Building contractors set storey-high partition panels of aerated concrete by hand, with trolleys and levers. A panel weighs more than a crew can safely lift, and most injuries happen while it is being turned upright. They need a remote-controlled wall panel installer. One person beside the machine should be able to take a panel off its pallet, carry it across the slab, turn it upright, set it plumb under a beam and close the joint to its neighbour.

Panels arrive standing on their long edge, on pallets 140 mm high and at least 80 mm apart. The slab above lies at least 300 mm higher than the beams. Between rooms and floors the machine travels empty, through doorways and in a site hoist. Sites are indoors, dusty and sometimes wet, at 0 to 40 °C, and a full shift must not depend on site power. This is a mid-priced machine for contractors and hire firms, at 120 a year.

| Need | Target or limit |
|---|---|
| Payload | 600 kg |
| Panels | 100–200 mm thick, 500–600 mm wide, 2,500–5,000 mm long |
| Doorway and hoist, empty | 1,400 mm wide, 2,100 mm high, 2,500 mm long |
| Machine mass | 1,200 kg |
| Travel | 0.4 m/s; 5° ramps with a panel, carried low |
| Panel lifting speed | 80 mm/s |
| Floor when setting | up to 1.5° out of level, 15 mm uneven across the wheels |
| Final sideways adjustment | ±80 mm without driving |
| First panel of a row | set tight against a side wall |
| Work on one charge | 8 h |
| Stop functions | PL d to ISO 13849-1 |

---

**A tall panel and a low door**

1. **Load cases.** The payload weighs 600 × 9.81 = 5.9 kN. The middle of a 200 mm panel hangs 520 mm ahead of the front axle. Gripped by its upper edge, a 600 mm wide panel reaches 375 mm below the turning axis. The far corner of a 5,000 mm panel therefore swings at √(2,500² + 375²) = 2,528 mm, and the axis must rise that high on a machine that passes a 2,100 mm door.

2. **Two-stage mast.** A single-stage mast under 2,100 mm can't bring the axis to 2,528 mm. Two nested stages can: the inner one rises 1,300 mm and two leaf chains double that, so the axis travels from 370 to 2,970 mm. The channels are 101.6 × 38.1 × 12.7 mm. The payload bends the inner pair by 5.9 kN × 616 mm = 3.6 kN·m, which gives 38 MPa. The price is a head that rises as soon as the carriage does.

**Standing up with the load out front**

3. **Counterweight instead of outrigger legs.** Legs under the load would meet the pallet and stand on the wall line. The chassis stays behind the panel, with six steel plates (219 kg) between the rear wheels. The centre of mass lies 488 mm behind the front axle. At the target mass, 1,200 × 0.488 = 586 kg·m stands against 600 × 0.52 = 312 kg·m, a ratio of 1.9. At the estimated 1,360 kg, with the mast raised and leaning forward, I get 1.6, still to be tested.

4. **Four driven, steered wheels.** Castors would swing the panel out of line at every change of direction. Wheels that turn ±90° let the machine move straight along the wall.
   - A 5° ramp with 1,960 kg takes 1.7 kN, plus about 0.4 kN of rolling drag. Four wheels at 62 N·m on a 100 mm radius give 2.5 kN.
   - Turning a loaded front tyre on the spot takes an estimated 125 N·m; the steering is rated for 150.
   - The rear pair hangs on a rocker. Its ±1.3° over an 800 mm track takes up 18 mm.

**Lifting, plumbing and closing the joint**

5. **Lift by a hanging ball screw.** A hydraulic ram would bring a pump, oil and hoses indoors. Panel, gripper and carriage (600 + 200 + 95 kg) pull 8.8 kN on the chains, 4.4 kN each. The screw carries twice that plus the inner mast, about 19 kN; it is rated for 24 kN. It hangs from the top plate, so the load stretches it and can't buckle it. Its torque is 24 kN × 10 mm / (2π × 0.9) = 42 N·m. A 2:1 gear pair brings this to 21 N·m, and the gearmotor gives 23.

6. **Pitching mast.** Tilting the whole mast plumbs the panel fore and aft, from 3° forward to 8° back. Raised and leaning forward, the payload's lever about the pins is 815 mm, or 4.8 kN·m. Two 10 kN actuators push 500 mm below the pins and give 10 kN·m, which leaves room for gripper and mast.

7. **Side shift.** Driving can't close a mortar joint finely. A plate on two size 30 rails moves ±100 mm by a 25 × 5 ball screw.

8. **Turning.** An enclosed worm slew drive turns the gripper ±95° and locks itself if power fails. Its rated 1,500 N·m holds a full load gripped 1,500 / 5,886 = 0.255 m off centre.

**Holding porous concrete**

9. **Hooks, not suction cups.** Suction leaks through dusty, porous faces. Two hooks reach over the edge and squeeze the panel between rubber pads.
   - Four pads at 9 kN and a friction of 0.5 hold 18 kN, three times the payload; friction on wet, dusty faces must still be measured.
   - A pad of 130 × 249 mm presses about 0.3 MPa.
   - Each clamp screw lies level with the middle of its pads, so gripping doesn't tip the hook on its rails.
   - The finger is most stressed at its root: 9 kN × 140 mm gives about 140 MPa in S355; weld fatigue there isn't worked out yet.
   - The hook is 53 mm thick behind the panel and fits the 80 mm gap.
   - The lead screw is self-locking, and a load cell measures the grip.

**Power, stops and moving cables**

10. **Supply.** A 48 V, 100 Ah battery holds 4.8 kWh. The estimated mean draw of 550 W takes 4.4 kWh in 8 h.

11. **Stops.** Buttons on hood and mast, the transmitter's stop or a lost radio link slow the drives for 0.5 s, then open two contactors in series and drop the brakes. With the mast raised, travel is held to 0.1 m/s: ½ × 1,960 × 0.1² = 10 J, against an estimated 21 J to tip it on 2°. Load washers under the chain anchors stop the lift at 110% load or on a slack chain.

12. **Cables.** Four 8 mm cables run over a head pulley of 60 mm bending radius. A sprung slider keeps them taut. Rolling loops serve the side shift and the hooks' load cells, a slip ring serves the turning axis, and loose bights serve pitch and steering.

**Making 120 a year**

- Frames, mast fittings and hooks: laser-cut S355 plate, welded, with sawn channels for the mast and sawn tube for the beam. This needs no moulds or dies.
- Rail, block and slew seats: milled 1.5 mm deep. Most are milled after welding; the clamp rails' seats come first, because the jaw then covers their ends.
- Paired bores in frames too large for the mill: honed in line with a clamp-on jig.
- Covers, guards and boxes: folded DC01 sheet, 1.9 or 3 mm, painted.
- Pins, rims and sheaves: turned. Gears: hobbed 42CrMo4.
- Bought: motors, actuators, slew drive, steering rings, screws, rails, rollers, bearings, chains, tyres, battery and electrics.

**Assembly and service**

1. Weld, machine and paint the frames.
2. Bolt on counterweight and decks; fit rocker, wheel units and pitch actuators.
3. Slide the inner mast with its screw into the outer one; add top plate, bearings and lift drive.
4. Run the carriage in from above; fit chains, sheaves and head cover.
5. Set the mast between its brackets, shim it and pin it.
6. Fit battery, control box and cables, then the covers.
7. Bolt on beam and clamps; set encoders and test the stops.

The covers lift off to reach battery and drives. The pivot and rocker pins have grease nipples, and plugged holes in the mast reach the thrust pads' track.

**Check against the brief**

| Target | Verdict |
|---|---|
| 600 kg | Met by calculation; full-lift stability and front tyres (8.2 kN each, 9.2 on one at full side shift) to be tested |
| Panel sizes | Met: 75–250 mm thick; the axis reaches 2,970 mm, and down to 370, where a 500 mm panel on its pallet needs 415 |
| Doorway and hoist | Met as drawn: 1,252 mm wide, about 2,250 mm long with hooks open, 2,089 mm high leaned 8° back, which leaves only 11 mm; weld tolerances and sills must be worked out, and the head lowered to suit. Upright it is 2,100 mm, with no gap |
| 1,200 kg | Missed: chassis 805, mast 260, carriage 95 and gripper 200 kg make an estimated 1,360 kg. Leaving out four counterweights would nearly cure it, at the cost of stability. Before release, 160 kg, and whatever the second slide for the side wall, the larger battery and the drives' sealed housings add, must come out of the welded plates instead, the gripper's first, and strength and stability be worked out again |
| Travel, ramp | Met: 0.5 m/s; 2.5 kN against 2.1; the front brakes pull 0.15 g, and with the mast down 0.33 g tips it |
| 80 mm/s | Met: 100 mm/s |
| Floor | Missed at worst: the rocker takes up 18 mm, but 15 mm under one front wheel tilts the chassis 1.1° more, 2.6° in all, and the lift is barred above 2°. Stability at 2.6° must be worked out and the bar reset |
| ±80 mm | Met: ±100 mm |
| Tight to a side wall | Missed: the chassis is 540 mm to each side, and a fully gripped panel reaches 475 mm (600 wide) or 375 mm (500 wide). It stops 65 or 165 mm short and must be gripped shallower or barred over. Nobody should have to lever a 600 kg panel against a wall, so before release a second, telescoping slide must take the side shift past 100 + 165 = 265 mm, far enough to keep the chassis off the wall; longer rails alone would strike the front wheel covers when the carriage is low. Forward and sideways tipping and the load on the outer front tyre must then be worked out again |
| 8 h | Not shown: the estimated draw takes 92% of the battery, and cold and age shrink it. A shift's draw must be worked out, the battery enlarged to suit, and both tested |
| PL d | Open: failure rates and diagnostic coverage of the whole stop chain must be worked out, then tested |
| Dust, wet, 0–40 °C | Not yet met: the sealed control box reaches 57 °C, but the servo drives on carriage and clamps lie outside it and need sealed housings |
| Mid-priced | Still to be costed before release |

Two more limits remain. With a 2,500 mm panel upright on the floor, the mast head stands at 2,540 mm, so it needs the higher slab beside the beam (2,800 mm or more). The clamps also stand almost 120 mm beyond the gripped edge, and the junction box behind them 205 mm, so the last panel between two walls can't be set directly. Hooks over the edge couldn't be withdrawn there either, so a gripper that holds the panel by its near face alone must be designed, unless the buyer, still to be asked, closes that gap another way. The model doesn't yet show any of the changes named here: it still has the single ±100 mm side shift and the heavier welded parts.

design.py (build123d, millimetres) builds the pieces and their assembly, and ends with product, the parts list, where each made piece names the folder of its shop programs. Its other words: bodies: what moves as one, the first standing still; joins: how the copies of a body hold; joints: a tree, each at 0 in the pose drawn; stops: copies that meet at the end of a range; loops: pins that close a linkage; couples: gears, screws, belts and cables; rolls: how it runs on the floor; cables: drawn only; order: each copy with the way it comes from, and how far; show: about six seconds of the product at work; along: threaded on before the wire is fixed; yearly: how many are made in a year; spec: the ratings, loads, sizes and flows of such a product; drives: what moves each axis; tools: tool points with their payload. Part 1 of 5:

FILE: design.py
"""Remote-controlled wall panel installer: four steered wheels, pitching two-stage mast, side shift, slew and two hook clamps."""

import math
from functools import cache

from build123d import *


# ---- Stock and threads. The robot faces -x; its left side is -y.
T2, T3, T6, T10, T13, T19, T32 = 1.9, 3.04, 6.35, 9.53, 12.7, 19.05, 31.75
BEND_R = 2  # inside radius of the folds in 1.9 sheet; twice this in 3.04
LEAD_IN = 0.5
FACED, DOWEL = 1.5, 8  # depth of a milled seat, and size of the dowels
DOWEL_HOLE = DOWEL - 0.03  # reamed under size, so that the dowels sit tight
PITCH = {3: 0.5, 4: 0.7, 5: 0.8, 6: 1, 8: 1.25, 10: 1.5, 12: 1.75, 16: 2}
CLEAR = {3: 3.4, 4: 4.5, 5: 5.5, 6: 6.6, 8: 9, 10: 11, 12: 13.5, 16: 17.5}

# ---- Chassis
FRONT, REAR, HALF_WIDTH = -188, 1368, 540
SKIRT_Z, FLOOR_Z = 125, 203
UNDER_Z, DECK_Z, SKIRT_Y = FLOOR_Z - T13, FLOOR_Z + T2, HALF_WIDTH - T13
SIDE_Y = 249  # inner face of the side plates, which rise into the mast brackets
SIDE_OUT = SIDE_Y + T19
FLOOR_X, WING_X, GUSSET_X = 330, 135, 100
CROSS_X, CROSS_TUBE = 680, 76.2
BULKHEAD_X = 761
# It is hoisted by the rings on the side plates and shackles in the bulkhead; its centre of mass lies between and below them, at x = 418, z = 475.
LIFTING_POINT, SHACKLE_HOLE = (200, 520), (205, 572)
WEIGHT_X, WEIGHT_SIZE, WEIGHTS = 1037, (630, 390), 6
WEIGHT_BOLTS = [(x, y) for x in (850, 1318) for y in (-140, 140)]
CABLE_PORT, PORT_D = (298, 235), 36  # in the side plates, for the front wheels' leads
DECK_SCREWS = [(312, 505), (520, 226), (830, 226), (985, 226)]
# x, y and heading of each cleat's upright on the right deck
CLEATS = [(FLOOR_X - T2, 440, 0), (420, 244.1, 90), (600, 244.1, 90), (900, 244.1, 90), (1364.1, 300, 0), (1364.1, 480, 0), (1366.1, 222, 0)]
CLEAT, CLEAT_WALL, CLEAT_HOLE = 38.1, T6, 24

# ---- Wheel units
AXLE_X, TRACK_Y = (-70, 1150), 400
TYRE_D, TYRE_W, BAND_D, RIM_D, RIM_FLANGE = 200, 70, 170, 160, 5
AXLE_Z = TYRE_D / 2
HUB_D, HUB_FACE, HUB_PILOT, HUB_PCD = 110, -23, 50, 80
LEG_Y, DRIVE_D, DRIVE_PCD = 50, 90, 108
FORK_Z, RING_W = 205, 24
RING_Z = FORK_Z + T13
RING_D, RING_BORE, RING_PILOT, RING_PCD, RACE_PCD = 150, 104, 110, 169, 127
MOUNT_Z = 248
MOUNT_TOP = MOUNT_Z + T19
WHEEL_LEAD_Y, GEAR_SCREWS = 44, 6
STEERING_SHAFT, STEERING_HUB, STEERING_KEY_L = 16, 20, 36
MODULE, PINION_TEETH, RING_TEETH, GEAR_TEETH = 2, 20, 96, 50
STEER_CENTRES = MODULE * (PINION_TEETH + RING_TEETH) / 2
PINION_GUARD, PINION_GUARD_POSTS = (-27, 45, 110), [(25, -40), (25, 40)]  # from, to and width, about the pinion
ROCKER_W, ROCKER_Z, POST_TOP = 200, 305, 355
ROCKER_BUFFER_Y, ROCKER_BUFFER_H = 200, 40

# ---- 60 frame gearmotors and the screw drives of side shift and clamps
FRAME60, PILOT60, PCD60 = 60, 40, 52
SHAFT60, KEY60, GEAR_AT, GEAR_W = 14, 5, 30, 20
GEAR_CENTRES = MODULE * (PINION_TEETH + GEAR_TEETH) / 2
MOTOR_SOCKET, STEERING_MOTOR_L = 218, 225  # from the mounting face to the socket, and from the shaft to the end of a steering motor
STEERING_SOCKET, ANGLE_PLUG = 199, (26, 55)  # from the shaft to the socket; the plug's axis off the motor's side, and its length
B3203, SEAT_DEPTH, CAP_PCD, CAP_T = (17, 40, 17.5), 15.5, 52, 6
BEARING_AT = T19 - SEAT_DEPTH
LOCKNUT_AT = BEARING_AT + B3203[2]
HUB_AT = LOCKNUT_AT + 6
GEAR_COVER, GEAR_COVER_W, GEAR_COVER_H, GEAR_COVER_POSTS = (-57, 99), 114, 40, [(58, -44), (58, 44)]

# ---- Covers
COVER_Y = 246
FRONT_COVER_X, FRONT_COVER_Z, FRONT_CHAMFER = (270, 757), 612, 30
REAR_COVER_X, REAR_COVER_Z, REAR_CHAMFER, REAR_LIP = (778, REAR), 650, 28, 12
HOOD_X, HOOD_Y, HOOD_LIP_Z, HOOD_RIDGE_X, HOOD_Z, HOOD_R = (1068, 1260), 180, 685, 1200, 765, 180
CONSOLE = {"stop": (-110, 22.5), "key": (-30, 22.5), "socket": (90, 38)}  # y and hole size in the hood's rear face
CONSOLE_Z = 712
POD_X, POD_Y, POD_Z, POD_CHAMFER = (1018, 1366), 538, 340, 32
BEACON_AT = (1205, 392)
FENDER_Z = 335
HANDLE, HANDLE_CUT = (136, 62), (120, 50)
FRONT_HANDLE, REAR_HANDLE = (521, 487), (1092, 520)

# ---- Battery and control box
BATTERY_X, BATTERY_Z, BATTERY = 1110, POST_TOP + T10, (420, 320, 230)
BATTERY_SCREWS = [(BATTERY_X + x, y) for x in (-170, 170) for y in (-175, 175)]
TRAY_SCREW_Y = 55
BOX_X, BOX_Y, BOX_Z, BOX_H = (405, 753), 215, 420, 145
LID_LAP, LID_SKIRT, SEAL_H = 5, 14, 4.5  # the lid squeezes the seal to 3.25
BOX_POSTS = [(x, y) for x in (440, 716) for y in (-135, 135)]
LID_POSTS = [(x, y) for x in (424, 734) for y in (-198, 198)]
SLOT_X, SLOT, MOUNT_H, LID_POST_H = 582, (42, 360), 20, 140
PLATE_Z = BOX_Z + T2 + T6
UNIT_L, UNIT_HOLES, UNIT_FOOT = 110, 122, 3
FRONT_ROW, REAR_ROW = 486, 678
DRIVE_Y = [46 * (k - 2.5) for k in range(6)]
UNITS = {"precharge": (FRONT_ROW, -165), "bus": (FRONT_ROW, 169), "controller": (REAR_ROW, -160), "relay": (REAR_ROW, -107), "converter": (REAR_ROW, -64),
         "fuse": (REAR_ROW, 68), "contactor 1": (REAR_ROW, 114), "contactor 2": (REAR_ROW, 163)}
FLOOR_UNITS = {"resistor": (CROSS_X, 95), "inclinometer": (CROSS_X, -95)}  # under the box
BULKHEAD_UNITS = {"isolator": (140, 425), "radio": (-140, 413)}  # y and z, on its rear face
UNIT_SIZES = {"drive": (36, 90), "clamp drive": (36, 60), "resistor": (36, 40), "bus": (36, 55), "controller": (58, 70), "relay": (45, 95), "converter": (38, 70),
              "fuse": (36, 55), "contactor 1": (42, 75), "contactor 2": (42, 75), "terminals": (40, 45), "inclinometer": (40, 25), "precharge": (36, 40),
              "isolator": (50, 60), "radio": (50, 40)}  # width and height
PLUG_Y, PLUG_X, PLUG_Z, PLUG_W = 13, 87, (35, 65), 16  # the angled motor plugs of a dual drive: to each side, along it, from and to what height, and their width
RISER_X, SIGNAL_X = FRONT_ROW + PLUG_X, SLOT_X + 13
ENTRIES = {"plus": (SLOT_X, 69, 13), "minus": (SLOT_X + 2, 150, 13), "resistor": (SIGNAL_X, 95, 8), "upper": (SIGNAL_X, -73, 5), "lower": (SIGNAL_X, -65, 5),
           "magnet": (SIGNAL_X, -92, 5), "chains": (SIGNAL_X, -111, 5), "stops": (SIGNAL_X, -119, 5),
           "inclinometer": (SIGNAL_X, -150, 5)}  # x, y and size of the leads that rise through the box's floor beside the motors'
TRUNK_PORTS = [(y, z) for y in (158, 180) for z in (472, 448)]  # y and z of the holes in the box's front wall
REAR_PORTS = {"radio": (-98, 470), "stop": (-116, 505), "key": (-64, 482), "beacon": (21, 482)}
BOARD, BOARD_T, BOARD_LIFT = (110, 80), 1.6, 10
BOARD_HOLES = [(x, y) for x in (-50, 50) for y in (-35, 35)]
PLUGS = {"lower": (-46, -18), "upper": (-46, 0), "magnet": (-46, 18), "supply": (46, -21), "bus": (46, -7), "enable": (46, 7), "beacon": (46, 21)}

# ---- Mast, drawn plumb and then pitched about its pins
PIVOT_X, PIVOT_Z, MAST_PITCH, PITCH_RANGE = 115, 865, 3, (-3, 8)
PIN_D, BUSH_D, BUSH_FLANGE, PIVOT_SHIM = 40, 46, 3.5, 3  # the shims take up the welded frames' width
NIPPLE, GREASE_WAY, GREASE_HOLE = 8, 6.8, 3.5
KEEPER_SCREWS, KEEPER_EDGE, KEEPER_SLOT = [(-22, -36), (22, -36)], 14, T6 + 0.25
CHANNEL, FLANGE, WEB = 101.6, 38.1, 12.7
MAST_X = 26
MAST_BACK = MAST_X + CHANNEL / 2
OUTER_Y, OUTER_Z = 245, (165, 1860)
INNER_Y, INNER_Z = 205, (240, 2045)
LIFT, LIFTED = 1300, 65  # stroke of the inner mast, and how far it stands raised
ROLLER, STUB_D, STUB_COLLAR, PAD_T, PAD_SINK = (35, 75.9, 19), 25, 2.4, 5.7, 1.5
ROLLER_BORE, _, ROLLER_W = ROLLER
SHIM_T, WEAR_GAP = 1, 1  # shims set the side play of the welded stages, and the rollers are graded to their channel
INNER_ROLLERS, CARRIAGE_ROLLERS = (285, 580), (375, 660)
FOOT_Z, MID_TIE_Z, TOP_Z, TOP_X = 234, 761, 1688, (108, 238)
TOP_FACE, LUG_OUT = TOP_Z + T32, OUTER_Y - PIVOT_SHIM
GREASE_PLUGS = [(MAST_X - 12, z) for z in (836, 870, 953)]  # screws close the holes by which the thrust pads' track is greased
TOP_SCREWS = [(x, y * (OUTER_Y - T19 / 2)) for x in (130, 210) for y in (-1, 1)]
GUIDE_BOLTS, WEAR_SCREWS = [(0, 1835), (52, 1835)], [(11, 1871), (41, 1871)]
MAGNET_AT = (26, 1990)
MAGNET_H, MAGNET_SEAT = 30, 12  # its case reaches to within the range of the switch, and its screws lie in counterbores
GUARD_X, GUARD_Z, GUARD_RETURN = (57, 242), (925, 1722), 150
GUARD_SCREWS = [(70.4, 940 + 190 * k) for k in range(5)]
VENT_W, VENT_PITCH, VENT_ANGLE, VENT_Z, VENTS = 14, 49, 42, 1062, 12
MAST_STOP = (218, 1045)  # y and z of the stop button in each guard's back
ACTUATOR_SOCKET = (-256, -78)  # from its rear eye
ACTUATOR_Y, EYE_W, EYE_D, FOOT_EYE, CHASSIS_EYE_X, EYE_KEEP = 195, 25, 20, (165, 365), 715, 17
FORK_GAP = EYE_W + 4  # between the lugs of an actuator's eye

# ---- Lift drive
SCREW_X, LIFT_LEAD = 150, 10
LIFT_MODULE, LIFT_TEETH, LIFT_GEAR_Z, LIFT_GEAR_W = 3, (60, 30), 173, 30
LIFT_MOTOR_X = SCREW_X + LIFT_MODULE * sum(LIFT_TEETH) / 2
SHAFT120, KEY120, PILOT120, PCD120, LIFT_SOCKETS = 25, 8, 80, 100, [(x, 65, -166) for x in (-14, 14)]
B6206 = B7206 = (30, 62, 16)
HOUSING_D, HOUSING_H, HOUSING_PILOT, HOUSING_PCD = 104, 40, 50, 86
HOUSING_Z = TOP_FACE - FACED
FOOT_BEARING_Z = FOOT_Z - B6206[2] - 1.5  # it slides in a plain through bore, and may stand 4 higher or lower
BUFFER_D, BUFFER_H = 30, 15
NUT_PLATE_Z = TOP_Z - BUFFER_H - LIFT + LIFTED
LIFT_NUT_D, LIFT_NUT_PCD, LIFT_NUT_HOLES, LIFT_NUT_FLANGE, NUT_SEAT_T = 63, 78, (45, 90, 135, 225, 270, 315), (93, 14), 10.5
NUT_SHOULDER = 25  # the shoulder screws leave a nut 0.5 of play, so that they only keep it from turning and falling off
FOOT_BUFFERS, TOP_BUFFERS = [(95, -100), (95, 100)], [(150, -56), (150, 56)]
PAN, PAN_W, PAN_H, PAN_POSTS = (-99, 189), 198, 65, [(x, y) for x in (-74, 165) for y in (-78, 78)]
LOWER_SWITCH, UPPER_SWITCH_Z = (165, 78), TOP_Z - 28
TIE_PORT = (208, 118)  # where the cables pass the middle tie

# ---- Head
SHEAVE_Z, SHEAVE_R, SHEAVE_W, PULLEY_W, SHEAVE_SHAFT = 2085, 60, 36, 44, 35
B6007, PIPE_D, PIPE_WALL = (35, 62, 14), 42.4, 3.175
CHAIN_Y, CHAIN_D, TRUNK_Y, TRUNK_D, TRUNK_PITCH = 135, 14, 85, 8, 8.5
TRUNKS = [TRUNK_PITCH * (k - 1.5) for k in range(4)]  # four trailing cables side by side; the pulley bends them to 7.5 diameters
LINK_PITCH, LINK_H, LINK_T, LINK_PIN = 15.875, 15, 2.4, 6  # BL534 leaf chain, laced 3 x 4
LINK_LANES, ANCHOR_W, ANCHOR_PIN_Z, ANCHOR_STUD, LOAD_WASHER = (-5.2, 0, 5.2), 22, 25, 85, (12.5, 30, 10)
CHAIN_PITCHES = 121  # an odd number, so that both ends are inner links
ANCHOR_RISE = 24  # an anchor stands this far off its plate, so that the chain can be set either way
CABLE_CLAMP_SCREWS, CABLE_CLAMP_BACK = (-22, 22), 15.3  # from the clamp's back to the cables' middle
SLIDER_X, SLIDER_H, SLIDER_GUIDES, SLIDER_GUIDE_L = SCREW_X + SHEAVE_R + CABLE_CLAMP_BACK, 18, (-10, 10), 80
HEAD_X, HEAD_Z = (78, 245), (1812, 2165)  # lowered, it stays a finger's width above the guards
HEAD_SCREWS = [(100, 2023), (100, 1982), (100, 1900)]
HEAD_CHEEK_Z, HEAD_TIE_X, HEAD_RINGS = 1880, 155, [(y, 1907) for y in (-40, 40)]

# ---- Carriage, side shift and slew
CARRIAGE_X, CARRIAGE_Y, CARRIAGE_Z, CHEEK_Y = -41, 238, (340, 700), 165
ANCHOR_Z, CARRIAGE_FIXTURE = 620, [(y, z) for y in (-205, 205) for z in (440, 560)]  # the holes hold the plate on the mill
RAIL_W, RAIL_H, RAIL_PITCH, RAIL_SEAT = 28, 26, 80, 36  # size 30 profile rail; it lies against the lower shoulder of its seat
BLOCK, BLOCK_HOLES = (120, 60, 45), [(x, y) for x in (-30, 30) for y in (-20, 20)]
SHIFT, SHIFT_RAILS, SHIFT_BLOCK_Y = 100, (385, 615), 78
SHIFT_RAIL_X = CARRIAGE_X - T19 + FACED
SHIFT_X = SHIFT_RAIL_X - BLOCK[2] + FACED - T19  # front face of the shift plate, as rolled
SHIFT_SCREW, SHIFT_DRIVE_Y, SHIFT_NUT_Y = (-60, 760), 85, -65
DRIVE_FOOT_Y, DRIVE_FOOT_Z, DRIVE_FOOT_X = (-50, 115), (636, CARRIAGE_Z[1]), CARRIAGE_X + T19 - FACED
DRIVE_FOOT_SCREWS, DRIVE_FOOT_DOWELS = [(y, z) for y in (-35, 65) for z in (652, 684)], [(-10, 668), (40, 668)]
SHIFT_NUT_D, SHIFT_NUT_PCD, SCREW_LEAD = 40, 51, 5
CARRIAGE_DRIVE, LOOP_R = (-28, 428), 75  # y and z of its servo drive; radius of the cables' rolling loops
SLEW_Z, SLEW_D, SLEW_BORE, SLEW_CASE_H, SLEW_H = 500, 260, 90, 70, 90
SLEW_PCD, SLEW_HOLES = 220, (0, 30, 150, 180, 210, 330)  # six of its twelve holes are used
SLEW_TILT = 15  # so that the worm's end passes inside the chassis' nose at full side shift
SLEW_SOCKET, SLEW_X = (175, 181, 44), SHIFT_X + FACED
SLIP_RING_D, SLIP_RING_CAP, SLIP_RING_PIN = 60, 28, 34  # its size, how far it stands behind the shift plate, and the radius of its driving pin
SLIP_RING_L = T19 - FACED + SLEW_H
ROTOR_PCD, ROTOR_HOLES = 190, (62, 90, 118, 242, 270, 298)

# ---- Gripper
ROTOR_X = SLEW_X - SLEW_H + FACED - T19
BEAM, BEAM_WALL, BEAM_PORT = 127, 6.35, 40
BEAM_X = ROTOR_X - BEAM / 2
FLANGE_BOLTS = [(-378, 462), (-378, 542), (-204, 478), (-204, 545)]
JUNCTION_Y, JUNCTION_Z, JUNCTION_POST = 175, (690, 928), 75
JUNCTION_X = ROTOR_X - T6 - JUNCTION_POST - T2
JUNCTION_CAP, CAP_SCREWS = (98, 430, 35), [(-100, 910), (100, 910)]
JUNCTION_BOLTS, JUNCTION_POSTS = [(-60, 640), (0, 640), (60, 640)], [(y, z) for y in (-150, 150) for z in (715, 872)]
TERMINALS_Z, JUNCTION_PORT = 790, (-275, 845)
PANEL, PANEL_X, PANEL_Z = (160, 2500, 500), -490, 725  # x and z of the held panel's upper rear edge
THICKNESSES = (75, 250)
OPENINGS = (THICKNESSES[0] - 10, THICKNESSES[1] + 25)  # between the pads: room to squeeze the thinnest panel, and to go over the thickest
HOOK_Y, HOOK_W, RIB_GAP = 515, 140, 72
RUBBER_T, PAD_W, PAD_Z, RUBBER_Z, PAD_R = 8, 130, (445, 715), 466, 8
PAD_BEVEL, PAD_LAND = 30, 1.5  # the lower ends of pad and back lead the panel in
PAD_SCREWS = [(0, 695), (0, 625), (0, 540), (0, 458), (-57, 458), (57, 458)]
FINGER_X = PANEL_X - PANEL[0] - RUBBER_T - T6 - T13  # outer face of the finger
JAW_X = PANEL_X + RUBBER_T + T6
FRAME_X = JAW_X + T13
TAIL_L = BLOCK[0] + 4  # a hook's tail ends the stroke, before its blocks meet anything
CLAMP_RAIL, CLAMP_RAILS = OPENINGS[1] - OPENINGS[0] + TAIL_L, (500, 670)
CLAMP_END = FRAME_X + CLAMP_RAIL
CLAMP_BLOCK_X = FRAME_X + OPENINGS[1] - PANEL[0] + TAIL_L / 2
CLAMP_HALF = RIB_GAP / 2 + T13 + BLOCK[2] - 2 * FACED + T19 / 2  # from the hook's middle to the middle of each side plate
CLAMP_IN = HOOK_Y - CLAMP_HALF - T19 / 2
FINGER_Z, ARM_Z, RIB_X = 440, 730, -703
CLAMP_SCREW_Z, CLAMP_NUT_X, CLAMP_NUT_D, CLAMP_NUT_PCD, CLAMP_NUT_FLANGE, CELL_T = 590, -290, 32, 44, (58, 10), 14.5
CELL_X = CLAMP_NUT_X - CELL_T / 2
RIB_FIXTURE, CLAMP_FIXTURE = [(-430, 770), (-320, 770)], [(-400, 600), (-190, 600)]  # holes that hold inner rib and inner plate on the mill
CLAMP_DRIVE_SCREWS = (560, 630)
TIE_BAR, TIE_D, HOUSING_W, LID_Z, BRIDGE = (-330, 822), 25.4, 100, 819, (-685, 758)
HOUSING_Y = CLAMP_IN - HOUSING_W
HOUSING_POSTS, LID_SCREWS_X, EDGE_STOP_X = [(-490, 790), (-335, 703)], (-490, -390), -512
GROMMETS = {"Small grommet": (12, 7, T2), "Large grommet": (20, 14, T2), "Tray grommet": (40, 34, T2),
            "Beam grommet": (BEAM_PORT, 34, BEAM_WALL), "Plate grommet": (PORT_D, 30, T19), "Lead grommet": (14, 8, T19), "Rib grommet": (11, 6, T13 - FACED),
            "Trunk grommet": (14, 8, T2), "Fork grommet": (18, 12, T13), "Cheek grommet": (18, 12, T6)}  # hole, bore and wall
CLAMP_DRIVER, TRAY_PORT_X, TRAY_Z, CELL_PORT, CHEEK_PORT = (-392, 735), -392, 645, (-420, 560), (-435, 785)


# ======== Features

def profile(points):
    """A face through corners (x, y), or (x, y, radius) where the corner is rounded."""
    corners, runs = [Vector(*p[:2]) for p in points], []
    for k, (p, here) in enumerate(zip(points, corners)):
        if len(p) < 3 or not p[2]:
            runs.append([here])
            continue
        back, on = (corners[k - 1] - here).normalized(), (corners[(k + 1) % len(corners)] - here).normalized()
        half = math.radians(back.get_angle(on)) / 2
        runs.append([here + back * (p[2] / math.tan(half)), here + (back + on).normalized() * (p[2] / math.sin(half) - p[2]), here + on * (p[2] / math.tan(half))])
    edges = []
    for run, after in zip(runs, runs[1:] + runs[:1]):
        if len(run) == 3:
            edges.append(Edge.make_three_point_arc(*run))
        if (after[0] - run[-1]).length > 1e-6:
            edges.append(Edge.make_line(run[-1], after[0]))
    face = Face(Wire(edges))
    return face if face.normal_at().Z > 0 else -face


def rect(x0, x1, y0, y1, r=0):
    return profile([(x0, y0, r), (x1, y0, r), (x1, y1, r), (x0, y1, r)])


def about_x(half):
    """Completes an outline that is symmetric about the x axis."""
    return half + [(p[0], -p[1], *p[2:]) for p in reversed(half)]


def about_y(half):
    return half + [(-p[0], *p[1:]) for p in reversed(half)]


def circle_of(d, angles, centre=(0, 0)):
    """Points on a pitch circle: a count spaces them evenly, starting half a pitch off the x axis."""
    angles = [360 / angles * (k + 0.5) for k in range(angles)] if isinstance(angles, int) else angles
    return [(centre[0] + d / 2 * math.cos(math.radians(a)), centre[1] + d / 2 * math.sin(math.radians(a))) for a in angles]


def facing(point, way):
    """A place on a face: its z points out of the metal."""
    return Location(Plane(point, z_dir=way))


def holes(d, points, plane=Plane.XY, reach=60):
    """Holes square through a plate that lies on the plane."""
    with Locations(*[plane.location * Pos(*p) for p in points]):
        Cylinder(d / 2, 2 * reach, mode=Mode.SUBTRACT)


def window(face, reach=60):
    extrude(face, reach, both=True, mode=Mode.SUBTRACT)


def turned(points, at=(Pos(),), mode=Mode.ADD):
    """Revolves a half section of (radius, z) about z."""
    body = Solid.revolve(Plane.XZ * profile(points), 360, Axis.Z)
    add([place * body for place in at], mode=mode)


def tapped(d, depth, places):
    """Blind threads, drilled three pitches deeper."""
    core, floor = round(d - PITCH[d], 1) / 2, depth + 3 * PITCH[d]
    turned([(0, 0), (d / 2, 0), (d / 2, -depth), (core, -depth), (core, -floor), (0, -floor - 0.6 * core)], places, Mode.SUBTRACT)


def countersunk(d, points, top, below=0):
    r, head = CLEAR[d] / 2, 1.12 * d + below
    turned([(0, top), (head, top), (r, top - head + r), (r, -1), (0, -1)], [Pos(*p) for p in points], Mode.SUBTRACT)


def seat(d, point, top=T19, floor=-1):
    """A bored seat with its lead-in."""
    turned([(0, top), (d / 2 + LEAD_IN, top), (d / 2, top - LEAD_IN), (d / 2, floor), (0, floor)], [Pos(*point)], Mode.SUBTRACT)


def sleeve(bore, outside, z0, z1, c=LEAD_IN):
    """The half section of a ring with its four edges broken."""
    a, b = bore / 2, outside / 2
    return [(a + c, z0), (b - c, z0), (b, z0 + c), (b, z1 - c), (b - c, z1), (a + c, z1), (a, z1 - c), (a, z0 + c)]


def block(x0, x1, y0, y1, z0, z1, r=0, mode=Mode.ADD):
    extrude(Pos(0, 0, z0) * rect(x0, x1, y0, y1, r), z1 - z0, mode=mode)


def faced(bands, top=0):
    """Milled seats (x0, x1, y0, y1) in a plate's underside, or in its top if that height is given."""
    for band in bands:
        block(*band, *((top - FACED, top) if top else (0, FACED)), mode=Mode.SUBTRACT)


def rail_seats(x0, x1, heights):
    return [(x0, x1, z - RAIL_W / 2, z - RAIL_W / 2 + RAIL_SEAT) for z in heights]


def folded(line, t, radii=None):
    """The section of a folded sheet. The line is its outer face, and the metal lies to its right."""
    ways = [(Vector(*b) - Vector(*a)).normalized() for a, b in zip(line, line[1:])]
    outer, inner = [], []
    for k, p in enumerate(line):
        a, b = ways[max(k - 1, 0)], ways[min(k, len(ways) - 1)]
        q = Vector(*p) + Vector(a.Y + b.Y, -a.X - b.X) * (t / (1 + a.dot(b)))
        r = (radii or {}).get(k, BEND_R if t < 3 else 2 * BEND_R)
        sizes = (0, 0) if k in (0, len(ways)) else (r + t, r) if a.cross(b).Z < 0 else (r, r + t)
        outer.append((*p, sizes[0]))
        inner.append((q.X, q.Y, sizes[1]))
    return profile(outer + inner[::-1])


def lid(length, width, t, chamfer, drops):
    """A folded lid with mitred corners. Its outer top lies at z = 0, centred; drops: how far the walls at +x, +y, -x and -y hang down."""
    r, relief, gap = BEND_R if t < 3 else 2 * BEND_R, t / 2 + 0.5, 0.25
    back = (r + t) * (math.tan(math.pi / 8) if chamfer else 1)
    a, b = length / 2 - chamfer - back, width / 2 - chamfer - back
    extrude(Pos(0, 0, -t) * profile(about_x([(a, b - relief), (a - relief, b), (relief - a, b), (-a, b - relief)])), t)
    for k, drop in enumerate(drops):
        out, half, wall = ((a, b - relief, width / 2 - t - gap), (b, a - relief, length / 2 - t - gap))[k % 2]
        edge = Rot(0, 0, 90 * k - 90) * Pos(0, out, -t)
        if chamfer:
            legs = [(45, chamfer * math.sqrt(2) - 2 * back, half, wall - 1), (45, drop - chamfer - back, wall, wall)]
        else:
            legs = [(90, drop - back, half, half)]
        for angle, run, near, far in legs:
            add(edge * Solid.revolve(Plane.XZ * rect(-half, half, 0, t), angle, Axis((0, 0, -r), (-1, 0, 0))))
            edge = edge * Pos(0, 0, -r) * Rot(-angle, 0, 0) * Pos(0, 0, r)
            start = [(half, 0), (near, relief + 1)] if near > half else [(half, 0)]
            extrude(edge * profile(about_y(start + [(far, run)])), t)
            edge, half = edge * Pos(0, run, 0), far


def vents(plane, centres, length, angle, width=VENT_W):
    extrude([plane * Pos(*c) * Rot(0, 0, angle) * rect(-length / 2, length / 2, -width / 2, width / 2, width / 2) for c in centres], 4, both=True, mode=Mode.SUBTRACT)


def spur(module, teeth):
    """Involute teeth of 20 degrees, with a backlash of a twentieth of the module on each wheel; one tooth lies on +x."""
    pitch = module * teeth / 2
    base, tip, root = pitch * math.cos(math.radians(20)), pitch + module, pitch - 1.25 * module
    involute = lambda r: math.tan(math.acos(min(base / r, 1))) - math.acos(min(base / r, 1))
    half = lambda r: (math.pi * module / 2 - module / 20) / (2 * pitch) + involute(pitch) - involute(r)
    start, edges = max(base, root + 0.3 * module), []
    foot = half(start) + 0.2 * module / root
    for k in range(teeth):
        at = lambda r, a: Vector(r * math.cos(a + k * math.tau / teeth), r * math.sin(a + k * math.tau / teeth))
        for s in (-1, 1):
            edges += [Edge.make_line(at(root, s * foot), at(start, s * half(start))), Edge.make_three_point_arc(*(at(r, s * half(r)) for r in (start, (2 * start + tip) / 3, tip)))]
        edges += [Edge.make_line(at(tip, -half(tip)), at(tip, half(tip))), Edge.make_line(at(root, foot), at(root, math.tau / teeth - foot))]
    face = Face(Wire(edges))
    return face if face.normal_at().Z > 0 else -face


def keyed_bore(d, key, length):
    """A reamed bore with its DIN 6885 keyway on +x."""
    turned([(0, 0), (d / 2 + LEAD_IN, 0), (d / 2, LEAD_IN), (d / 2, length - LEAD_IN), (d / 2 + LEAD_IN, length), (0, length)], mode=Mode.SUBTRACT)
    window(rect(0, keyway_depth(d, key), -key / 2, key / 2))


def keyway_depth(d, key):
    return d / 2 + {5: 2.3, 8: 3.3}[key]


def parallel_key(d, key, end, mode=Mode.ADD):
    """A DIN 6885 A key, or its seat, on +x near the end of a shaft."""
    high, length = {SHAFT60: (5, 16), STEERING_SHAFT: (5, STEERING_KEY_L), SHAFT120: (7, 32)}[d]
    extrude(Plane.YZ.offset(keyway_depth(d, key) - 0.3 - high) * rect(-key / 2, key / 2, end - 2 - length, end - 2, key / 2), high, mode=mode)


def keyed_end(d, key, z0, z1, thread, mode=Mode.ADD):
    """The end of a bought shaft, with its key or key seat and its tapped centre."""
    turned([(0, z0), (d / 2 - 0.01, z0), (d / 2 - 0.01, z1 - LEAD_IN), (d / 2 - LEAD_IN, z1), (0, z1)])
    parallel_key(d, key, z1, mode)
    tapped(thread, 2.5 * thread, [Pos(0, 0, z1)])


def gear_case(span, width, depth, posts):
    """A folded case over two wheels, about the middle of its closed face."""
    lid(span[1] - span[0], width, T2, 0, (depth + T2,) * 4)
    holes(CLEAR[6], [(x - sum(span) / 2, y) for x, y in posts], reach=5)


def rail_holes(length):
    count = int((length - 40) // RAIL_PITCH) + 1
    return [RAIL_PITCH * (k - (count - 1) / 2) for k in range(count)]


def pitched(x, z):
    """Where a point of the plumb mast lies once the mast is pitched."""
    p = (MAST * Pos(x, 0, z)).position
    return p.X, p.Z


MAST = Pos(PIVOT_X, 0, PIVOT_Z) * Rot(0, MAST_PITCH, 0) * Pos(-PIVOT_X, 0, -PIVOT_Z)
EYE_X, EYE_Z = pitched(*FOOT_EYE)
ROCKER_WEB_X = (AXLE_X[1] - ROCKER_W / 2, AXLE_X[1] + ROCKER_W / 2 - T19)
POST_X = (ROCKER_WEB_X[0] - BUSH_FLANGE - 0.5 - T19, ROCKER_WEB_X[1] + T19 + BUSH_FLANGE + 0.5)
ROCKER_PIN_L = POST_X[1] + T19 - POST_X[0] + 3


# ======== Chassis. Plates are drawn flat, from z = 0 up, in the sizes of the robot's plan, side or end view.
# The paired seats of chassis, rocker and mast stages are core-drilled and honed in line after welding, by a jig that clamps to the frame.

def cleat_feet():
    """Where the cleats' screws go through the right deck."""
    return [(x - CLEAT_HOLE * math.cos(math.radians(a)), y - CLEAT_HOLE * math.sin(math.radians(a))) for x, y, a in CLEATS]


def wheel_well(y):
    """The opening for a rear wheel unit and its pinion's guard."""
    x, half, inner = AXLE_X[1], PINION_GUARD[2] / 2 + 7, y - math.copysign(STEER_CENTRES + PINION_GUARD[1] + 7, y)
    holes(208, [(x, y)])
    window(rect(x - half, x + half, *sorted((y, inner)), 8))


@cache
def make_floor_plate():
    with BuildPart() as p:
        extrude(profile(about_x([(400, 120, 20), (FLOOR_X, 150, 20), (FLOOR_X, SIDE_OUT), (WING_X, SIDE_OUT), (WING_X, SKIRT_Y), (REAR - T13, SKIRT_Y)])), T13)
        for s in (-1, 1):
            wheel_well(s * TRACK_Y)
            holes(6, [(x, s * y) for x, y in DECK_SCREWS + cleat_feet()])
            holes(8, [(AXLE_X[1], s * ROCKER_BUFFER_Y)])
        holes(CLEAR[16], WEIGHT_BOLTS)
        holes(4, [(x + s * UNIT_HOLES / 2, y) for x, y in FLOOR_UNITS.values() for s in (-1, 1)])
    return p.part


@cache
def make_side_plate():
    """Keel, mast bracket and nose in one."""
    with BuildPart() as p:
        extrude(profile([(FRONT + T13, 150), (150, 150, 40), (200, 100, 40), (880, 100, 40), (940, 150), (940, UNDER_Z), (FLOOR_X, UNDER_Z), (FLOOR_X, 275, 30), (250, 420, 60), (240, 600, 20),
                         (167, 642, 20), (167, 711, 30), (190, 790, 40), (190, 908, 62), (58, 908, 40), (58, 420, 60), (20, MOUNT_TOP, 20), (FRONT + T13, MOUNT_TOP)]), T19)
        seat(PIN_D, (PIVOT_X, PIVOT_Z))
        holes(16, [LIFTING_POINT])
        holes(8, [(PIVOT_X + x, PIVOT_Z + z) for x, z in KEEPER_SCREWS])
        holes(56, [(EYE_X, EYE_Z)])  # the actuator's pin goes in here
        holes(PORT_D, [CABLE_PORT])
    return p.part


@cache
def make_sling_horn():
    """Keeps the front sling off the mast's guard."""
    with BuildPart() as p:
        extrude(profile([(158, 832, 8), (240, 832, 8), (246, 772, 12), (176, 711, 8), (158, 711)]), T19)
    return p.part


@cache
def make_side_gusset():
    with BuildPart() as p:
        extrude(profile([(0, 0), (90, 0), (90, 70, 20), (14, 355, 6), (0, 355)]), T13)
    return p.part


@cache
def make_side_skirt():
    with BuildPart() as p:
        extrude(rect(FRONT, REAR, SKIRT_Z, FLOOR_Z), T13)
    return p.part


@cache
def make_rear_skirt():
    with BuildPart() as p:
        extrude(rect(-SKIRT_Y, SKIRT_Y, SKIRT_Z, FLOOR_Z), T13)
    return p.part


@cache
def make_nose_plate():
    with BuildPart() as p:
        extrude(rect(SIDE_Y, SKIRT_Y, 150, MOUNT_TOP), T13)
        holes(6, [(y, DECK_Z + CLEAT_HOLE) for y in (SIDE_Y + 60, SKIRT_Y - 60)])
    return p.part


@cache
def make_wheel_web():
    with BuildPart() as p:
        extrude(rect(SIDE_OUT, SKIRT_Y, FLOOR_Z, MOUNT_Z), T13)
    return p.part


def steering_holes(centre, pinion):
    holes(RING_PILOT + 0.4, [centre])
    holes(CLEAR[8], circle_of(RACE_PCD, 6, centre))
    holes(PILOT60, [pinion])
    holes(CLEAR[5], circle_of(PCD60, 4, pinion))
    away = (Vector(*pinion) - Vector(*centre)).normalized()
    holes(6, [(pinion[0] + a * away.X - b * away.Y, pinion[1] + a * away.Y + b * away.X) for a, b in PINION_GUARD_POSTS])


@cache
def make_wheel_plate():
    with BuildPart() as p:
        extrude(rect(FRONT + T13 - AXLE_X[0], WING_X + T13 - AXLE_X[0], SIDE_OUT - TRACK_Y, SKIRT_Y - TRACK_Y), T19)
        steering_holes((0, 0), (STEER_CENTRES, 0))
    return p.part


@cache
def make_cross_tube():
    with BuildPart() as p:
        a = CROSS_TUBE / 2
        extrude(Pos(0, 0, -SIDE_Y) * rect(-a, a, -a, a, 2 * T6), 2 * SIDE_Y)
        window(rect(T6 - a, a - T6, T6 - a, a - T6, T6), SIDE_Y)
        holes(6.6, [(0, 0)], Plane.XZ.offset(a), 10)  # vent and drain
    return p.part


@cache
def make_bulkhead():
    with BuildPart() as p:
        extrude(profile(about_y([(240, FLOOR_Z), (240, 578, 10), (212, 606, 10)])), T13)
        window(rect(-130, 130, 245, 385, 25))
        window(rect(-170, 170, 455, 560, 25))
        holes(26, about_y([SHACKLE_HOLE]))
        holes(4, [(y + s * UNIT_HOLES / 2, z) for y, z in BULKHEAD_UNITS.values() for s in (-1, 1)])
    return p.part


@cache
def make_chassis_lug():
    with BuildPart() as p:
        extrude(profile([(CHASSIS_EYE_X - 25, FLOOR_Z), (BULKHEAD_X, FLOOR_Z), (BULKHEAD_X, EYE_Z + 32), (CHASSIS_EYE_X - 25, EYE_Z + 32, 20)]), T19)
        holes(EYE_D, [(CHASSIS_EYE_X, EYE_Z)])
        holes(6, [(CHASSIS_EYE_X, EYE_Z + EYE_KEEP)])
    return p.part


@cache
def make_rocker_post():
    with BuildPart() as p:
        extrude(profile(about_y([(130, FLOOR_Z), (130, 230, 10), (75, POST_TOP, 8)])), T19)
        seat(PIN_D, (0, ROCKER_Z))
        holes(8, [(y, ROCKER_Z + z) for y, z in KEEPER_SCREWS])
        tapped(8, 18, [facing((y, POST_TOP, T19 / 2), (0, 1, 0)) for y in (-TRAY_SCREW_Y, TRAY_SCREW_Y)])
    return p.part


@cache
def make_box_post():
    with BuildPart() as p:
        top = BOX_Z - MOUNT_H - FLOOR_Z
        Cylinder(TIE_D / 2, top, align=(Align.CENTER, Align.CENTER, Align.MIN))
        tapped(6, 15, [Pos(0, 0, top)])
    return p.part


@cache
def make_counterweight():
    with BuildPart() as p:
        a, b = WEIGHT_SIZE[0] / 2, WEIGHT_SIZE[1] / 2
        extrude(rect(-a, a, -b, b, 25), T19)
        holes(20, [(x - WEIGHT_X, y) for x, y in WEIGHT_BOLTS])
    return p.part


@cache
def make_rocker_plate():
    with BuildPart() as p:
        a = ROCKER_W / 2
        extrude(rect(-a, a, -TRACK_Y - 88, TRACK_Y + 88, 70), T19)
        for s in (-1, 1):
            steering_holes((0, s * TRACK_Y), (0, s * (TRACK_Y - STEER_CENTRES)))
    return p.part


@cache
def make_rocker_web():
    with BuildPart() as p:
        extrude(profile(about_y([(235, MOUNT_TOP), (235, MOUNT_TOP + 8), (60, ROCKER_Z + 40, 40)])), T19)
        seat(BUSH_D, (0, ROCKER_Z))
    return p.part


@cache
def make_bush():
    """Flanged plain bearing of the mast and the rocker: pressed in 0.08 tight, which closes its bore by as much."""
    with BuildPart() as p:
        a, b, c = PIN_D / 2 + 0.06, BUSH_D / 2 + 0.04, LEAD_IN
        turned([(a + c, BUSH_FLANGE), (b + 5, BUSH_FLANGE), (b + 5, 0), (b, 0), (b, -17), (b - c, -18.5), (a + c, -18.5), (a, c - 18.5), (a, BUSH_FLANGE - c)])
    return p.part


def grooved_pin(length, bushes):
    """A hardened pin of 40 g6, its keeper's slot above z = 0, which keeps it from turning too. Grease goes from a nipple in the keeper's end to a groove under the first bush, and from one in the far end to that under a second."""
    r, way = PIN_D / 2 - 0.01, GREASE_WAY / 2
    turned([(0, -length), (r - 1, -length), (r, 2 - length), (r, 17), (r - 3, 20), (0, 20)])
    block(-PIN_D, PIN_D, -PIN_D, -KEEPER_EDGE, 0, KEEPER_SLOT, mode=Mode.SUBTRACT)
    for z, end, s in zip(bushes, (20, -length), (1, -1)):
        turned([(r - 1, z - 3), (r, z - 3), (r, z + 3), (r - 1, z + 3)], mode=Mode.SUBTRACT)
        floor = z - s * GREASE_HOLE
        turned([(0, end), (NIPPLE / 2, end), (NIPPLE / 2, end - 10 * s), (way, end - 10 * s), (way, floor), (0, floor - 0.6 * way * s)], mode=Mode.SUBTRACT)
        holes(GREASE_HOLE, [(0, z)], Plane.XZ.offset(-r / 2), r / 2)


@cache
def make_pivot_pin():
    with BuildPart() as p:
        grooved_pin(SIDE_OUT - LUG_OUT + T19, [LUG_OUT - SIDE_OUT - 8])
    return p.part


@cache
def make_rocker_pin():
    with BuildPart() as p:
        grooved_pin(ROCKER_PIN_L, [x + T19 / 2 - POST_X[1] - T19 for x in ROCKER_WEB_X[::-1]])
    return p.part


@cache
def make_keeper():
    with BuildPart() as p:
        extrude(rect(-34, 34, -48, -KEEPER_EDGE - 0.2, 5), T6)
        holes(CLEAR[8], KEEPER_SCREWS)
    return p.part


@cache
def make_eye_pin():
    with BuildPart() as p:
        r, length = EYE_D / 2 - 0.02, 2 * T19 + FORK_GAP + 2
        turned([(0, -length), (r - 1, -length), (r, 2 - length), (r, 0), (24, 0), (24, 4.5), (23.5, 5), (0, 5)])
        holes(CLEAR[6], [(0, EYE_KEEP)], reach=5)
    return p.part


# ======== Wheel unit, about its steering axis on the floor; the motor lies toward +y

@cache
def make_fork_plate():
    with BuildPart() as p:
        Cylinder(92, T13, align=(Align.CENTER, Align.CENTER, Align.MIN))
        holes(CLEAR[8], circle_of(RING_PCD, GEAR_SCREWS))
        holes(GROMMETS["Fork grommet"][0], [(0, WHEEL_LEAD_Y)])
    return p.part


@cache
def make_fork_leg():
    """Each half of its top has an 8 mm fillet weld all round; the notch keeps these off the wheel's lead and the middle screw."""
    with BuildPart() as p:
        top = FORK_Z - AXLE_Z
        extrude(profile(about_y([(58, -58, 18), (58, top), (22, top), (22, top - 16, 8)])), T19)
        holes(DRIVE_D + 0.4, [(0, 0)])
        holes(CLEAR[10], circle_of(DRIVE_PCD, 4))
    return p.part


@cache
def make_rim():
    """The tyre's band is pressed over the knurled seat, up to the flange."""
    with BuildPart() as p:
        r, w, a, b = RIM_D / 2 + 0.045, TYRE_W / 2, HUB_PILOT / 2, HUB_D / 2 + 8
        turned([(a + LEAD_IN, HUB_FACE), (b, HUB_FACE), (b, w - 1), (b + 1, w), (r - 1, w), (r, w - 2), (r, -w), (r + 4, -w), (r + 4, 1 - w - RIM_FLANGE),
                (r + 3, -w - RIM_FLANGE), (a, -w - RIM_FLANGE), (a, HUB_FACE - LEAD_IN)])
        holes(CLEAR[8], circle_of(HUB_PCD, 6))
    return p.part


@cache
def make_pinion():
    with BuildPart() as p:
        extrude(spur(MODULE, PINION_TEETH), GEAR_W)
        keyed_bore(SHAFT60, KEY60, GEAR_W)
    return p.part


@cache
def make_steering_pinion():
    """At the steering's peak torque its key bears 105 MPa."""
    with BuildPart() as p:
        extrude(Pos(0, 0, STEERING_HUB) * spur(MODULE, PINION_TEETH), GEAR_W)
        turned([(0, 0), (15.5, 0), (16, LEAD_IN), (16, STEERING_HUB), (0, STEERING_HUB)])
        keyed_bore(STEERING_SHAFT, KEY60, STEERING_HUB + GEAR_W)
    return p.part


@cache
def make_shaft_washer():
    with BuildPart() as p:
        Cylinder(12, T3, align=(Align.CENTER, Align.CENTER, Align.MIN))
        holes(CLEAR[6], [(0, 0)])
    return p.part


@cache
def make_pinion_guard():
    """About the middle of its open edge, which follows the ring gear."""
    with BuildPart() as p:
        start, end, width = PINION_GUARD
        lid(2 * (end - start), width, T2, 0, (GEAR_COVER_H + T2,) * 4)
        split(bisect_by=Plane.YZ, keep=Keep.TOP)
        holes(MODULE * RING_TEETH + 10, [(-start - STEER_CENTRES, 0)], reach=5)
        holes(CLEAR[6], [(x - start, y) for x, y in PINION_GUARD_POSTS], reach=5)
    return p.part


# ======== Covers; deck, front cover, hood and fenders are drawn where they stand in the robot's plan

@cache
def make_deck():
    with BuildPart() as p:
        extrude(profile([(295, SIDE_OUT + 6), (FLOOR_X + 6, SIDE_OUT + 6, 3), (FLOOR_X + 6, 200), (655, 200), (655, 243, 3), (BULKHEAD_X + T13 + 8, 243, 3), (BULKHEAD_X + T13 + 8, 200),
                         (1075, 200), (1075, 220, 6), (1225, 220, 6), (1225, 200), (REAR, 200), (REAR, HALF_WIDTH - 1), (295, HALF_WIDTH - 1)]), T2)
        wheel_well(TRACK_Y)
        holes(CLEAR[6], DECK_SCREWS + cleat_feet())
    return p.part


@cache
def make_cleat():
    with BuildPart() as p:
        extrude(Plane.XZ * profile([(0, 0), (0, CLEAT), (-CLEAT_WALL, CLEAT), (-CLEAT_WALL, CLEAT_WALL), (-CLEAT, CLEAT_WALL), (-CLEAT, 0)]), 15, both=True)
        holes(CLEAR[6], [(-CLEAT_HOLE, 0)])
        holes(6, [(0, CLEAT_HOLE)], Plane.YZ)
    return p.part


def handle_cut(at):
    x, z = at
    window(Plane.XZ * rect(x - HANDLE_CUT[0] / 2, x + HANDLE_CUT[0] / 2, z - HANDLE_CUT[1] / 2, z + HANDLE_CUT[1] / 2, 3), COVER_Y + 1)


@cache
def make_front_cover():
    with BuildPart() as p:
        line = about_y([(COVER_Y - FRONT_CHAMFER, FRONT_COVER_Z), (COVER_Y, FRONT_COVER_Z - FRONT_CHAMFER), (COVER_Y, DECK_Z)][::-1])[::-1]
        extrude(Plane.YZ.offset(FRONT_COVER_X[0]) * folded(line, T2), FRONT_COVER_X[1] - FRONT_COVER_X[0])
        handle_cut(FRONT_HANDLE)
        window(Plane.XZ * rect(200, FLOOR_X - 4, 150, 265, 10), COVER_Y + 1)  # for the front wheels' leads
        holes(CLEAR[6], [(x, DECK_Z + CLEAT_HOLE) for x, _, _ in CLEATS[1:3]], Plane.XZ, COVER_Y + 1)
    return p.part


@cache
def make_front_wall():
    with BuildPart() as p:
        y, z, c = COVER_Y - T2, FRONT_COVER_Z - T2, FRONT_CHAMFER - T2 * (2 - math.sqrt(2))
        extrude(profile(about_y([(y - c, z, BEND_R), (y, z - c, BEND_R), (y, 415), (135, 415, 10), (135, 588, 20)])), T2)
    return p.part


@cache
def make_rear_cover():
    with BuildPart() as p:
        mid, lip, side = sum(REAR_COVER_X) / 2, REAR_CHAMFER + REAR_LIP, REAR_COVER_Z - DECK_Z
        lid(REAR_COVER_X[1] - REAR_COVER_X[0], 2 * COVER_Y, T2, REAR_CHAMFER, (lip, side, lip, side))
        handle_cut((REAR_HANDLE[0] - mid, REAR_HANDLE[1] - REAR_COVER_Z))
        holes(CLEAR[6], [(CLEATS[3][0] - mid, CLEAT_HOLE - side)], Plane.XZ, COVER_Y + 1)
        x, z = AXLE_X[1] - mid, -REAR_COVER_Z
        window(Plane.XZ * profile([(x - 108, z), (x + 108, z), (x + 108, z + 310, 10), (x + 80, z + 337, 10), (x - 80, z + 337, 10), (x - 108, z + 310, 10)]), COVER_Y + 1)  # for the rocker
        window(rect(HOOD_X[0] + 20 - mid, HOOD_X[1] - 15 - mid, 20 - HOOD_Y, HOOD_Y - 20, 15), 5)  # under the hood
    return p.part


@cache
def make_rear_wall():
    with BuildPart() as p:
        y = COVER_Y - T2
        extrude(rect(-y, y, DECK_Z, REAR_COVER_Z - REAR_CHAMFER - REAR_LIP), T2)
        holes(CLEAR[6], [(s * CLEATS[-1][1], DECK_Z + CLEAT_HOLE) for s in (-1, 1)])
        for s in (-1, 1):
            vents(Plane.XY, [(s * 90, 400 + 26 * k) for k in range(6)], 130, 0, 8)
    return p.part


def hood_line():
    return [(HOOD_X[0], REAR_COVER_Z), (HOOD_X[0], HOOD_LIP_Z), (HOOD_RIDGE_X, HOOD_Z), (HOOD_X[1], HOOD_Z), (HOOD_X[1], REAR_COVER_Z)]


@cache
def make_hood():
    with BuildPart() as p:
        extrude(Plane.XZ * folded(hood_line(), T2, {2: HOOD_R}), HOOD_Y - T2, both=True)
        for y, d in CONSOLE.values():
            holes(d, [(y, CONSOLE_Z)], Plane.YZ.offset(HOOD_X[1]), 5)
    return p.part


@cache
def make_hood_cheek():
    with BuildPart() as p:
        first, lip, ridge, back, last = hood_line()
        extrude(profile([first, (*lip, BEND_R + T2), (*ridge, HOOD_R + T2), (*back, BEND_R + T2), last]), T2)
    return p.part


@cache
def make_pod(side):
    """The cover of a rear wheel unit, about the middle of its inner top edge; side -1 is the left one."""
    with BuildPart() as p:
        mid, drop, wide = sum(POD_X) / 2, POD_Z - DECK_Z, POD_Y - COVER_Y - 0.3
        lid(POD_X[1] - POD_X[0], 2 * wide, T2, POD_CHAMFER, (drop,) * 4)
        split(bisect_by=Plane.XZ, keep=Keep.BOTTOM)
        holes(20.5, [(BEACON_AT[0] - mid, BEACON_AT[1] - COVER_Y - 0.3)], reach=5)
        holes(CLEAR[6], [(y - COVER_Y - 0.3, CLEAT_HOLE - drop) for _, y, _ in CLEATS[4:6]], Plane.YZ.offset(POD_X[1] - mid), 5)
        if side < 0:
            mirror(about=Plane.XZ, mode=Mode.REPLACE)
    return p.part


def fender_line():
    return [(FRONT - T2, DECK_Z), (FRONT - T2, 272), (-78, FENDER_Z), (FLOOR_X, FENDER_Z), (FLOOR_X, DECK_Z)]


@cache
def make_fender(side):
    with BuildPart() as p:
        extrude(Plane.XZ.offset(T2 - POD_Y) * folded(fender_line(), T2), POD_Y - T2 - SIDE_OUT - 1)
        window(Pos(0, 0, FENDER_Z) * rect(GUSSET_X - 2, GUSSET_X + T13 + 2, SIDE_Y, SIDE_OUT + 95, 3), 5)
        holes(CLEAR[6], [(y, DECK_Z + CLEAT_HOLE) for y in (SIDE_Y + 60, SKIRT_Y - 60)], Plane.YZ.offset(FRONT), 5)
        holes(CLEAR[6], [(CLEATS[0][1], DECK_Z + CLEAT_HOLE)], Plane.YZ.offset(FLOOR_X), 5)
        if side < 0:
            mirror(about=Plane.XZ, mode=Mode.REPLACE)
    return p.part


@cache
def make_fender_cheek():
    with BuildPart() as p:
        first, *bends, last = fender_line()
        extrude(profile([first, *[(*b, BEND_R + T2) for b in bends], last]), T2)
    return p.part

# ======== Battery tray and control box

@cache
def make_battery_tray():
    with BuildPart() as p:
        extrude(rect(BATTERY_X - 215, BATTERY_X + 215, -192, 192, 15), T10)
        countersunk(8, [(x + T19 / 2, y) for x in POST_X for y in (-TRAY_SCREW_Y, TRAY_SCREW_Y)], T10)
        holes(8, BATTERY_SCREWS)
    return p.part


def cable_slot(x, wider=0):
    a, b = SLOT[0] / 2 + wider, SLOT[1] / 2 + wider
    return rect(x - a, x + a, -b, b, 12 + wider)


@cache
def make_control_box():
    """Drawn bottom up, about the middle of its floor. The slits of its corners are closed with seam sealer"""
    with BuildPart() as p:
        mid = sum(BOX_X) / 2
        lid(BOX_X[1] - BOX_X[0], 2 * BOX_Y, T2, 0, (BOX_H,) * 4)
        window(cable_slot(SLOT_X - mid), 10)
        holes(CLEAR[6], [(x - mid, y) for x, y in BOX_POSTS], reach=5)
        for x, d, ports in ((BOX_X[0], GROMMETS["Trunk grommet"][0], TRUNK_PORTS), (BOX_X[1], GROMMETS["Small grommet"][0], REAR_PORTS.values())):
            holes(d, [(-y, BOX_Z - z) for y, z in ports], Plane.YZ.offset(x - mid), 5)
    return p.part


@cache
def make_control_plate():
    with BuildPart() as p:
        extrude(rect(BOX_X[0] + 6, BOX_X[1] - 6, 6 - BOX_Y, BOX_Y - 6, 6), T6)
        window(cable_slot(SLOT_X), 10)
        countersunk(6, BOX_POSTS, T6)
        holes(6, LID_POSTS)
        holes(4, [(x + s * UNIT_HOLES / 2, y) for x, y in [(FRONT_ROW, y) for y in DRIVE_Y] + list(UNITS.values()) for s in (-1, 1)])
        holes(3, [(REAR_ROW + x, y) for x, y in BOARD_HOLES])
    return p.part


@cache
def make_control_lid():
    """About the middle of its top. The closed box sheds its 60 W through plate and walls, and runs 17 K over the air."""
    with BuildPart() as p:
        lid(BOX_X[1] - BOX_X[0] + 2 * LID_LAP, 2 * (BOX_Y + LID_LAP), T2, 0, (LID_SKIRT,) * 4)
        holes(CLEAR[6], [(x - sum(BOX_X) / 2, y) for x, y in LID_POSTS], reach=5)
    return p.part


@cache
def make_io_board():
    with BuildPart() as p:
        extrude(rect(-BOARD[0] / 2, BOARD[0] / 2, -BOARD[1] / 2, BOARD[1] / 2), BOARD_T)
        holes(3.2, BOARD_HOLES)
    return p.part


# ======== Outer mast

def channel(z0, z1):
    """A mast channel that stands along z; its back lies on y = 0 and its flanges point to -y."""
    a = CHANNEL / 2
    extrude(Pos(0, 0, z0) * profile(about_y([(a, 0), (a, -FLANGE), (a - WEB, -FLANGE), (a - WEB, -WEB)])), z1 - z0)


@cache
def make_outer_channel(side):
    with BuildPart() as p:
        channel(*OUTER_Z)
        tapped(6, 12, [facing((x - MAST_X, 0, z), (0, 1, 0)) for x, z in GUARD_SCREWS])
        holes(10, [(x - MAST_X, z) for x, z in GUIDE_BOLTS], Plane.XZ, WEB)
        holes(6, [(x - MAST_X, z) for x, z in GREASE_PLUGS], Plane.XZ, WEB)
        if side < 0:
            mirror(about=Plane.XZ, mode=Mode.REPLACE)
    return p.part


@cache
def make_foot_plate():
    """Its two seats are bored together before welding, and lie well off the seams; the top bearing is set to suit them."""
    with BuildPart() as p:
        extrude(profile(about_x([(48, 102, 5), (MAST_BACK + 3, 112, 10), (MAST_BACK + 3, INNER_Y + 1), (MAST_BACK, OUTER_Y - FLANGE + 2), (MAST_BACK, OUTER_Y), (205, OUTER_Y, 12), (215, 150, 30), (344, 100, 8)])), T19)
        seat(B6206[1], (SCREW_X, 0))
        seat(PILOT120, (LIFT_MOTOR_X, 0))
        holes(CLEAR[10], circle_of(PCD120, 4, (LIFT_MOTOR_X, 0)))
        holes(8, FOOT_BUFFERS)
        holes(6, [(SCREW_X + x, y) for x, y in PAN_POSTS])
    return p.part


@cache
def make_foot_cheek():
    with BuildPart() as p:
        x, z = FOOT_EYE
        extrude(profile([(MAST_BACK, FOOT_Z), (x + 32, FOOT_Z), (x + 32, z + 32, 25), (MAST_BACK + 15, z + 90, 10), (MAST_BACK, z + 90)]), T19)
        holes(EYE_D, [FOOT_EYE])
        holes(6, [(x, z + EYE_KEEP)])
    return p.part


@cache
def make_foot_lug():
    with BuildPart() as p:
        x, z = FOOT_EYE
        extrude(profile([(x - 45, FOOT_Z), (x + 32, FOOT_Z), (x + 32, z + 28, 25), (x - 30, z + 28, 25)]), T19)
        holes(EYE_D, [FOOT_EYE])
    return p.part


@cache
def make_mid_tie():
    with BuildPart() as p:
        extrude(profile(about_x([(256, 112, 20), (130, OUTER_Y, 20), (MAST_BACK, OUTER_Y), (MAST_BACK, INNER_Y + 4), (110, INNER_Y + 4, 5), (110, 168, 10), (210, 72, 10)])), T19)
        holes(PORT_D, about_x([TIE_PORT]))  # for the cables
    return p.part


@cache
def make_pivot_lug():
    with BuildPart() as p:
        extrude(profile([(MAST_BACK, MID_TIE_Z + T19), (130, MID_TIE_Z + T19), (158, PIVOT_Z - 25, 30), (158, PIVOT_Z + 30, 30), (MAST_BACK + 15, 922, 10), (MAST_BACK, 922)]), T19)
        seat(BUSH_D, (PIVOT_X, PIVOT_Z))
    return p.part


@cache
def make_top_cheek():
    with BuildPart() as p:
        extrude(profile([(MAST_BACK, TOP_Z), (TOP_X[1], TOP_Z), (TOP_X[1], TOP_Z - 90), (MAST_BACK + 20, TOP_Z - 130, 10), (MAST_BACK, TOP_Z - 130)]), T19)
        tapped(10, 22, [facing((x, TOP_Z, T19 / 2), (0, 1, 0)) for x, _ in TOP_SCREWS[::2]])
    return p.part


@cache
def make_top_web():
    with BuildPart() as p:
        extrude(rect(T19 - OUTER_Y, OUTER_Y - T19, TOP_Z - 85, TOP_Z), T13)
        holes(4, [(y, UPPER_SWITCH_Z) for y in (-22, 22)])
    return p.part


HOUSING_SEAT = [(*TOP_X, -HOUSING_D / 2 - 4, HOUSING_D / 2 + 4)]
TRUNK_SLOT = (SCREW_X + SHEAVE_R - 10, SCREW_X + SHEAVE_R + 10, TRUNK_Y - 25, TRUNK_Y + 25)


@cache
def make_top_plate():
    """Carries the lift screw. With the inner mast raised it is shimmed square to the screw, and the housing is set over the nut in its wide holes."""
    with BuildPart() as p:
        extrude(rect(*TOP_X, -OUTER_Y + 1, OUTER_Y - 1, 5), T32)
        faced(HOUSING_SEAT, T32)
        holes(HOUSING_PILOT + 4, [(SCREW_X, 0)])
        tapped(8, 18, [Pos(x, y, T32 - FACED) for x, y in circle_of(HOUSING_PCD, 4, (SCREW_X, 0))] + [Pos(*LOWER_SWITCH, T32)] + [facing((x, y, 0), (0, 0, -1)) for x, y in TOP_BUFFERS])
        tapped(6, 14, [Pos(SLIDER_X + T13 / 2, TRUNK_Y + y, T32) for y in SLIDER_GUIDES])
        holes(CLEAR[10], TOP_SCREWS)
        holes(CLEAR[12], [(SCREW_X + SHEAVE_R, y) for y in (-CHAIN_Y, CHAIN_Y)])
        window(rect(*TRUNK_SLOT, (TRUNK_SLOT[1] - TRUNK_SLOT[0]) / 2))
    return p.part


@cache
def make_cable_slider():
    """Carries the trailing cables' upper clamp. Its springs keep them taut, and give 30 mm as the chains stretch and wear."""
    with BuildPart() as p:
        extrude(rect(-29, 29, 0, SLIDER_H, 2), T13)
        holes(5, [(y, SLIDER_H / 2) for y in CABLE_CLAMP_SCREWS])
        holes(8.2, [(y, T13 / 2) for y in SLIDER_GUIDES], Plane.XZ)
    return p.part
